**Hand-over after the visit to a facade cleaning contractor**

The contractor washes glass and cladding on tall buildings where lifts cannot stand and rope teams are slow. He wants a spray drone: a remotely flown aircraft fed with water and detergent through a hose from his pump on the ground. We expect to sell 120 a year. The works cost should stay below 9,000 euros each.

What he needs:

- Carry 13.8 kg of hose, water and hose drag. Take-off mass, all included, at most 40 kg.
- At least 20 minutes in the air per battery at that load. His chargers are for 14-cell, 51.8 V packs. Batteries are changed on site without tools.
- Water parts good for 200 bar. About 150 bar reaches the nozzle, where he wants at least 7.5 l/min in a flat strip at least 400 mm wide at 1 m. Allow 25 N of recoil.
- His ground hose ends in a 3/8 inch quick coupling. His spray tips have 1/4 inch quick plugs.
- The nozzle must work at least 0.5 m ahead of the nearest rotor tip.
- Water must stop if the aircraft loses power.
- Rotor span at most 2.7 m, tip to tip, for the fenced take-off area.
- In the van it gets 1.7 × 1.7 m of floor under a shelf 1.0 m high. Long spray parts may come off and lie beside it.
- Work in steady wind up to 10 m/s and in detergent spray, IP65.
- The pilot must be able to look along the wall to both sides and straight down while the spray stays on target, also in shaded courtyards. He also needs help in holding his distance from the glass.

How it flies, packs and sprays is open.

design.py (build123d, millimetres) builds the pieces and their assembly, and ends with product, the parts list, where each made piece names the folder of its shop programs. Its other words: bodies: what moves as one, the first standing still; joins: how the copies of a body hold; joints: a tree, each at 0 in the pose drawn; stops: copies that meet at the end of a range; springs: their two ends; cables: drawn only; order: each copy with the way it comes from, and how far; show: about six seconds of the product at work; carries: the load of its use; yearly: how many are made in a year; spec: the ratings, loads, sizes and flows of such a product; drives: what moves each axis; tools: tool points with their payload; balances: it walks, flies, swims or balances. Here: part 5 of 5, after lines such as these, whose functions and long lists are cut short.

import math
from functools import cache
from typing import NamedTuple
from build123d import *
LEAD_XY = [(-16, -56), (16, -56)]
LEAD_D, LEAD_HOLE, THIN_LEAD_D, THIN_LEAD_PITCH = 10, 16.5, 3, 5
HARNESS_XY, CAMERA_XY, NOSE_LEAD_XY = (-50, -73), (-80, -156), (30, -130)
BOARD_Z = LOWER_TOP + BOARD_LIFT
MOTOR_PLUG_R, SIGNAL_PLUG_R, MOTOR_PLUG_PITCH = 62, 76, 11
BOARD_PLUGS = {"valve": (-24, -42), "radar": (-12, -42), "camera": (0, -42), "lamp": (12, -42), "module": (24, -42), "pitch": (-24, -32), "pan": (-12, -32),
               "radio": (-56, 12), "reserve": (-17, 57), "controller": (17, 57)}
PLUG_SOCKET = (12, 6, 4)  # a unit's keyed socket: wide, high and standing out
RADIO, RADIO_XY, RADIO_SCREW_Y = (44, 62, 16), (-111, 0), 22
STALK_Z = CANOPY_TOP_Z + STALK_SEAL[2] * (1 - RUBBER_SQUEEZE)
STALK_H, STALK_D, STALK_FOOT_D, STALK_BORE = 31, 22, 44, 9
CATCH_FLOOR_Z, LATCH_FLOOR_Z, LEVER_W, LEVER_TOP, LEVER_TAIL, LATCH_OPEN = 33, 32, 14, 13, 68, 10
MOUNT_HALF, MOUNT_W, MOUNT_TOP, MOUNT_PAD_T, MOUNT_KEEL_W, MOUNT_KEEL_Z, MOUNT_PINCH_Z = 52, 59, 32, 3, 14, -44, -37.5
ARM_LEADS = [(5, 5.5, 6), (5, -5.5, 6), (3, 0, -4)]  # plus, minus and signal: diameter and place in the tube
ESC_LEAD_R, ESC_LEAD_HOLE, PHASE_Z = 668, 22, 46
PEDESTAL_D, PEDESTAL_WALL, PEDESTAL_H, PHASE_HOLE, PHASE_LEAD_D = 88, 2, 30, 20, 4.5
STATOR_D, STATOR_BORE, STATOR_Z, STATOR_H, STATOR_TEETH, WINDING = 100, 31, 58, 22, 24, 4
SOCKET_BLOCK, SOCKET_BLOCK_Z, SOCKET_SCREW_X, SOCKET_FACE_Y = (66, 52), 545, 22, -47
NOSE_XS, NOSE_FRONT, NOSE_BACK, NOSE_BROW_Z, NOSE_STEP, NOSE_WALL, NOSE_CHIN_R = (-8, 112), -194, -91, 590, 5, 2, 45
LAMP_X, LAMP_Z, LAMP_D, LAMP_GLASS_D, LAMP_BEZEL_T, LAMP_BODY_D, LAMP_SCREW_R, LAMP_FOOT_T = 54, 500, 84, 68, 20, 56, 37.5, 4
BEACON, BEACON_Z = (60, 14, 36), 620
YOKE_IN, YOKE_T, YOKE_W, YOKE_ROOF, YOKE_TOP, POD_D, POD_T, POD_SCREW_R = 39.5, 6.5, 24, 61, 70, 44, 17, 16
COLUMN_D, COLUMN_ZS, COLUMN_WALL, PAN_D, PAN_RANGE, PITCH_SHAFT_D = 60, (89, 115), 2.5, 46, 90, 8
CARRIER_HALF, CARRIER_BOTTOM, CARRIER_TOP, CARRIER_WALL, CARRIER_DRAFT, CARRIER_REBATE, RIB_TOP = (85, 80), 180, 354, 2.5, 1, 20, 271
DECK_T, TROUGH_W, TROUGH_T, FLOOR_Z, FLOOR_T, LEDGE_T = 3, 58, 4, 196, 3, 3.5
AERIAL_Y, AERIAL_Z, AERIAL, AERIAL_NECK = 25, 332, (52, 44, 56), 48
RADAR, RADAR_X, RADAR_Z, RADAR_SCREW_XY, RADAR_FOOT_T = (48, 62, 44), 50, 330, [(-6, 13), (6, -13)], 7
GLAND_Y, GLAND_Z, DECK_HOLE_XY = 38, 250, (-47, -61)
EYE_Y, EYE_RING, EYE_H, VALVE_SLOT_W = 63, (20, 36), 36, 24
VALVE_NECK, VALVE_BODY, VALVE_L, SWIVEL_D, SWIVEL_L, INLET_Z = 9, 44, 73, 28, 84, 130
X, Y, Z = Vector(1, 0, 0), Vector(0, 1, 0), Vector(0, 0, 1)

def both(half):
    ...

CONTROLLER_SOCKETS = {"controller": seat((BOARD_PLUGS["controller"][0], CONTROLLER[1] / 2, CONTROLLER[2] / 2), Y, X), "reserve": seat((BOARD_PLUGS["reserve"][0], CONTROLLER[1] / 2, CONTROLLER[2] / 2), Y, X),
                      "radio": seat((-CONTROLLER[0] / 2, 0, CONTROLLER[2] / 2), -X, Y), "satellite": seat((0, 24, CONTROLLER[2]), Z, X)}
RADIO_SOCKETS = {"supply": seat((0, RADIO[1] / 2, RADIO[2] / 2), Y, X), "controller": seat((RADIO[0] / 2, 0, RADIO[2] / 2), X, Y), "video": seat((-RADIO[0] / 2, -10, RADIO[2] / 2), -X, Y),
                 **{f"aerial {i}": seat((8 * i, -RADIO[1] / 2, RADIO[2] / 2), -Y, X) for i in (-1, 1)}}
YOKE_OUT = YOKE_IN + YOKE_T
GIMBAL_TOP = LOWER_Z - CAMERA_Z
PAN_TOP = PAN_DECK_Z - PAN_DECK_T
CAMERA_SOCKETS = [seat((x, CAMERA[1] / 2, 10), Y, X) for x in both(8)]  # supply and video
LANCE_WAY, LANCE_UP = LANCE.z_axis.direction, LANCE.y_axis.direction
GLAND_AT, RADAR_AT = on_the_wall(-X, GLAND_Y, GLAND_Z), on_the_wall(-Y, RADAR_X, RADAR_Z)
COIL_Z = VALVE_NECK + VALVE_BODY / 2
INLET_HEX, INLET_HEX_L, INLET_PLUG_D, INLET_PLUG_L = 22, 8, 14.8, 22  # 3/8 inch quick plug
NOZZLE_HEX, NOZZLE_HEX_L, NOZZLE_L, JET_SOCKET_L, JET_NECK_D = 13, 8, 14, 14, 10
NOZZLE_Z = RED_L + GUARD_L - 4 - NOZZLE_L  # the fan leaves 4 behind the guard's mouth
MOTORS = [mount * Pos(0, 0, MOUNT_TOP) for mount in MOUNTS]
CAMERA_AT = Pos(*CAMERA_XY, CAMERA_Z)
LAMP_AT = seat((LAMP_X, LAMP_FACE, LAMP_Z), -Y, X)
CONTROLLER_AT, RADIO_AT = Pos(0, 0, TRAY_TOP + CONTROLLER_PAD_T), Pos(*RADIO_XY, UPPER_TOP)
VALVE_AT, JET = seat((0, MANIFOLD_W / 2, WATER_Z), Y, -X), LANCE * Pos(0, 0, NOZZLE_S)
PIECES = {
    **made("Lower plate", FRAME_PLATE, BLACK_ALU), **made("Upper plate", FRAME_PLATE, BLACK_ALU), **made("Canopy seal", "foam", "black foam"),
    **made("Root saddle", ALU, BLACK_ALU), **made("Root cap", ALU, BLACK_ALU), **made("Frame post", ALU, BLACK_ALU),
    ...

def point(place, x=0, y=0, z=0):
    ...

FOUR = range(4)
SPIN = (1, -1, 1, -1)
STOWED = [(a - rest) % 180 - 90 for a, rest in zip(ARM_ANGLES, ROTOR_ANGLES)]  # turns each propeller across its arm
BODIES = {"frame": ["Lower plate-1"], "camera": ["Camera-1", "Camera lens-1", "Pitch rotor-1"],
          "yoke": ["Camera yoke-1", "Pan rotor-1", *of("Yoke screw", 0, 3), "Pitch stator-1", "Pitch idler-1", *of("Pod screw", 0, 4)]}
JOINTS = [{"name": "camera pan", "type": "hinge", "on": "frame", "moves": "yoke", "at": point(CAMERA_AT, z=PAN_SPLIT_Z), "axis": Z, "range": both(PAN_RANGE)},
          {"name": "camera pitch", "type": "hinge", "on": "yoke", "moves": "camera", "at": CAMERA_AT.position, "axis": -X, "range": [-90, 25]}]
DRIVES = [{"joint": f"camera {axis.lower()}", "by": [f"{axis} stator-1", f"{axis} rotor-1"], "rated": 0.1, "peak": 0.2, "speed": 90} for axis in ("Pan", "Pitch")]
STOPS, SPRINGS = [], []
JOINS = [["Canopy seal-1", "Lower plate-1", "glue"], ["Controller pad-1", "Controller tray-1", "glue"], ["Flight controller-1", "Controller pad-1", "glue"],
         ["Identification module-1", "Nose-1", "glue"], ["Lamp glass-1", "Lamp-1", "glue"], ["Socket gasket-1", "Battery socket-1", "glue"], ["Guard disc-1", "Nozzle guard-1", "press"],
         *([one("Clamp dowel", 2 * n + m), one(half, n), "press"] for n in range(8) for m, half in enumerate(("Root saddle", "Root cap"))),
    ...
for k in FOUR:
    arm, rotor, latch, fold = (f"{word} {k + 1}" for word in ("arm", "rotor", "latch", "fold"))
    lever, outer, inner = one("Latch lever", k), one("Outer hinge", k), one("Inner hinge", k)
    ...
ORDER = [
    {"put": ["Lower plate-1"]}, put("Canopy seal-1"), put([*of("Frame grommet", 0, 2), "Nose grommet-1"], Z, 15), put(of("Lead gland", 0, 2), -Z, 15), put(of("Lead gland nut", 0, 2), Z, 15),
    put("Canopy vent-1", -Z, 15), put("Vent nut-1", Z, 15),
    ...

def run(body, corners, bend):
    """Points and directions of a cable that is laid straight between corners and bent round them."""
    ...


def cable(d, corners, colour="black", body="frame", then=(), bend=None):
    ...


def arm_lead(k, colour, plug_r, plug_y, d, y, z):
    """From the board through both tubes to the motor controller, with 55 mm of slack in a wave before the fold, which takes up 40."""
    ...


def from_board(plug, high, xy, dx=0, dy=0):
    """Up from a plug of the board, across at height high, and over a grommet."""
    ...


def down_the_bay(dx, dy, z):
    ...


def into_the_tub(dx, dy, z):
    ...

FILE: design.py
def mouth(place):
    return point(place, z=PLUG_SOCKET[2])


def camera_lead(start, dx, dy, socket):
    """It twists in the pan motor's shaft, and hangs in a loop behind the camera."""
    under, end = YOKE_ROOF - 3, mouth(CAMERA_AT * socket)
    return cable(THIN_LEAD_D, [*start, point(CAMERA_AT, dx, dy, YOKE_TOP + 8)],
                 then=[["yoke", point(CAMERA_AT, dx, dy + 12, under), Y], ["yoke", point(CAMERA_AT, 2 * dx, 32, under), Y], ["camera", end + Vector(0, 16, 20), -Z], ["camera", end, -Y]])


CONTROLLER_MOUTHS, RADIO_MOUTHS = ({name: mouth(unit_at * place) for name, place in sockets.items()} for unit_at, sockets in ((CONTROLLER_AT, CONTROLLER_SOCKETS), (RADIO_AT, RADIO_SOCKETS)))
CONTROLLER_Z, RADIO_Z, LOOP_Z = CONTROLLER_MOUTHS["radio"].Z, RADIO_MOUTHS["supply"].Z, 778
STUD_X, GLAND_X, COIL = CARRIER_HALF[0] - 9, GLAND_AT.position.X, point(VALVE_AT, 15 + PLUG_SOCKET[2], 42, COIL_Z)
NEAR, FAR = both(THIN_LEAD_PITCH / 2)
PITCH_POD_X = YOKE_OUT + POD_T / 3

# Rails
#   51.8 V (58.8 V full): battery, its fuse and switch -> anti-spark socket -> two 25 mm2 leads, soldered to the power board and clamped in the socket -> power board
#     110 A in loaded hover; 138 A continuous; 272 A for 10 s with all four rotors at their peak, which lifts 1.81 times the loaded weight.
#     The flight controller reads each arm's current and keeps to these limits; in flight the battery's protection board only warns.
#   eight 100 V, 1 A regulators on the power board, under its 97 V surge clamp; each has its own fuse and current limit, so that a short takes out one rail only:
#     5 V, twice -> the flight controller's two inputs (0.8 A from either) -> satellite receiver and compass
#     12 V, six times -> radio (0.42 A); valve (0.67 A); lamp (0.83 A); radar (0.21 A); camera and identification module (0.38 A); pan and pitch motors (0.67 A)
# Loads
#   each rotor: XT90 plug (40 A, 90 A for 10 s) -> two 6 mm2 silicone leads through the arm (28 A in hover, 68 A at peak) -> 200 A controller -> three phase leads;
#     commands and telemetry go by a screened line of its own from the flight controller
#   pan and pitch motors with their encoders, radar, camera, identification module: one four-core lead each, 12 V and the accessories' CAN bus at 125 kbit/s, which no flight control shares
#   camera -> video coax -> radio; radio -> serial lead -> flight controller; radio -> two coaxes -> aerials
#   valve and lamp: transistors on the power board, switched by the flight controller; the valve shuts without power
#   stop: by radio through the flight controller; the battery's switch cuts every rail
CABLES = [
    *(cable(LEAD_D, [(*xy, SOCKET_BLOCK_Z), (*xy, BOARD_Z)], colour) for xy, colour in zip(LEAD_XY, ("red", "black"))),
    *(arm_lead(k, colour, MOTOR_PLUG_R, j * MOTOR_PLUG_PITCH / 2, *lead) for k in FOUR for j, colour, lead in zip((1, -1), ("red", "black"), ARM_LEADS)),
    *(arm_lead(k, "grey", SIGNAL_PLUG_R, 0, *ARM_LEADS[2]) for k in FOUR),
    *(cable(PHASE_LEAD_D, [point(MOTORS[k], *p) for p in ((-MOUNT_HALF, y, PHASE_Z - MOUNT_TOP), (-32, y, PHASE_Z - MOUNT_TOP), (-32, y, 42), (-42, y, STATOR_Z - WINDING))], body=f"arm {k + 1}")
      for k in FOUR for y in (-PHASE_LEAD_D, 0, PHASE_LEAD_D)),
    *(cable(3.5, [*from_board(plug, CONTROLLER_Z, tuple(CONTROLLER_MOUTHS[plug]))]) for plug in ("controller", "reserve")),
    cable(THIN_LEAD_D, [*from_board("radio", 700, (BOARD_PLUGS["radio"][0], 60)), (BOARD_PLUGS["radio"][0], 60, RADIO_Z), (RADIO_XY[0], 60, RADIO_Z), RADIO_MOUTHS["supply"]]),
    cable(THIN_LEAD_D, [RADIO_MOUTHS["controller"], (-70, 0, RADIO_Z), (-48, 0, CONTROLLER_Z), CONTROLLER_MOUTHS["radio"]]),
    # The satellite lead's loop lets the canopy rise 190 before its plug is drawn.
    cable(4, [CONTROLLER_MOUTHS["satellite"], (0, 24, LOOP_Z - 6), (70, 24, LOOP_Z - 6), (70, -60, LOOP_Z), (0, -60, LOOP_Z), (0, 0, LOOP_Z), (0, 0, STALK_Z + STALK_H)]),
    *(cable(THIN_LEAD_D, [RADIO_MOUTHS[f"aerial {i}"], (RADIO_XY[0] + 8 * i, HARNESS_XY[1] + dy, RADIO_Z), down_the_bay(NEAR, dy, RADIO_Z), *into_the_tub(NEAR, dy, z),
                          (DECK_HOLE_XY[0] + NEAR, -30, z), (62 * i, 0, z), (62 * i, AERIAL_Y, z), (62 * i, AERIAL_Y, AERIAL_Z), (STUD_X * i, AERIAL_Y, AERIAL_Z)]) for i, dy, z in ((-1, NEAR, 290), (1, FAR, 300))),
    cable(THIN_LEAD_D, [*from_board("valve", 696, HARNESS_XY, FAR, FAR), *into_the_tub(FAR, FAR, COIL.Z), (-40, COIL.Y, COIL.Z), COIL]),
    cable(THIN_LEAD_D, [*from_board("radar", 702, HARNESS_XY, FAR, NEAR), *into_the_tub(FAR, NEAR, GLAND_Z), (-56, GLAND_Y, GLAND_Z), (GLAND_X, GLAND_Y, GLAND_Z)]),
    cable(8, [(GLAND_X, GLAND_Y, GLAND_Z), (-172, GLAND_Y, GLAND_Z), (-160, -125, 222), (RADAR_X - 12, -128, 250), (RADAR_X - 12, -128, RADAR_Z - RADAR[2] / 2)], bend=42),
    cable(THIN_LEAD_D, [*from_board("lamp", 700, NOSE_LEAD_XY, NEAR), (NOSE_LEAD_XY[0] + NEAR, NOSE_LEAD_XY[1], 600), (LAMP_X, -115, 560), (LAMP_X, -115, LAMP_Z), point(LAMP_AT, z=-40 - PLUG_SOCKET[2])]),
    cable(THIN_LEAD_D, [*from_board("module", 706, NOSE_LEAD_XY, FAR), (NOSE_LEAD_XY[0] + FAR, NOSE_LEAD_XY[1], BEACON_Z - 4), (NOSE_LEAD_XY[0] + FAR, NOSE_FRONT + NOSE_WALL + BEACON[1] + PLUG_SOCKET[2], BEACON_Z - 4)]),
    cable(THIN_LEAD_D, [*from_board("pan", 684, CAMERA_XY, NEAR, NEAR), point(CAMERA_AT, NEAR, NEAR, GIMBAL_TOP - 6), point(CAMERA_AT, 2 * NEAR, 2 * NEAR, PAN_TOP)]),
    cable(THIN_LEAD_D, [*from_board("pitch", 690, CAMERA_XY, FAR, NEAR), point(CAMERA_AT, FAR, NEAR, YOKE_TOP + 8)],
          then=run("yoke", [point(CAMERA_AT, *p) for p in ((FAR, NEAR, YOKE_TOP), (FAR, NEAR, YOKE_ROOF - 3), (20, 36, YOKE_ROOF - 3), (PITCH_POD_X, 36, YOKE_ROOF - 3), (PITCH_POD_X, 36, 0), (PITCH_POD_X, POD_D / 2, 0))], 3.1 * THIN_LEAD_D)),
    camera_lead(from_board("camera", 712, CAMERA_XY, FAR, FAR), FAR, FAR, CAMERA_SOCKETS[1]),

    camera_lead([RADIO_MOUTHS["video"], (-155, -10, RADIO_Z), (-155, -10, 700), (-100, -10, 700), (-62, -30, 718), (-54, -118, 718), (CAMERA_XY[0] + NEAR, CAMERA_XY[1] + FAR, 700)], NEAR, FAR, CAMERA_SOCKETS[0])]


def for_each(word, values):
    return {f"{word} {k + 1}": value for k, value in zip(FOUR, values)}


product = {
    "name": "Facade cleaning quadcopter", "yearly": 120, "balances": True,
    "pieces": PIECES, "bodies": BODIES, "joins": JOINS, "joints": JOINTS, "stops": STOPS, "springs": SPRINGS, "drives": DRIVES, "cables": CABLES, "order": ORDER,
    "tools": [{"on": "Hose eye-1", "at": [0, EYE_Y, FLOOR_Z - EYE_H + (EYE_RING[1] - EYE_RING[0]) / 2], "payload_kg": 13.8}],
    "carries": [{"on": ["Hose eye-1"], "newtons": 136}],
    "show": [
        {"move": {**for_each("rotor", STOWED), **for_each("latch", [LATCH_OPEN] * 4)}, "seconds": 0.5},
        {"move": for_each("fold", [90] * 4), "seconds": 1},
        {"move": for_each("fold", [0] * 4), "seconds": 1},
        {"move": for_each("latch", [0] * 4), "seconds": 0.3},
        {"move": {**for_each("rotor", [1440 * spin for spin in SPIN]), "camera pitch": -60, "camera pan": -PAN_RANGE / 2}, "light": True, "seconds": 2, "steady": True},
        {"move": {**for_each("rotor", [2880 * spin for spin in SPIN]), "camera pitch": 0, "camera pan": PAN_RANGE / 2}, "light": True, "seconds": 2, "steady": True}],
    "spec": {
        "grams": 26180,
        "volts": 51.8, "ip": 65,  # under the canopy and in the bought units; bay, nose and carrier are open and drain
        "loads": [{"on": "Nozzle-1", "newtons": 25, "way": -LANCE_WAY, "at": point(JET, z=NOZZLE_Z + NOZZLE_L)}, {"in": "Manifold-1", "bar": 200}],
        "flows": [{"of": "water", "bar": 200, "in": [-SWIVEL_D / 2 - INLET_HEX_L - INLET_PLUG_L, 0, INLET_Z], "out": point(JET, z=NOZZLE_Z + NOZZLE_L - 1), "bore": 1}]},
}
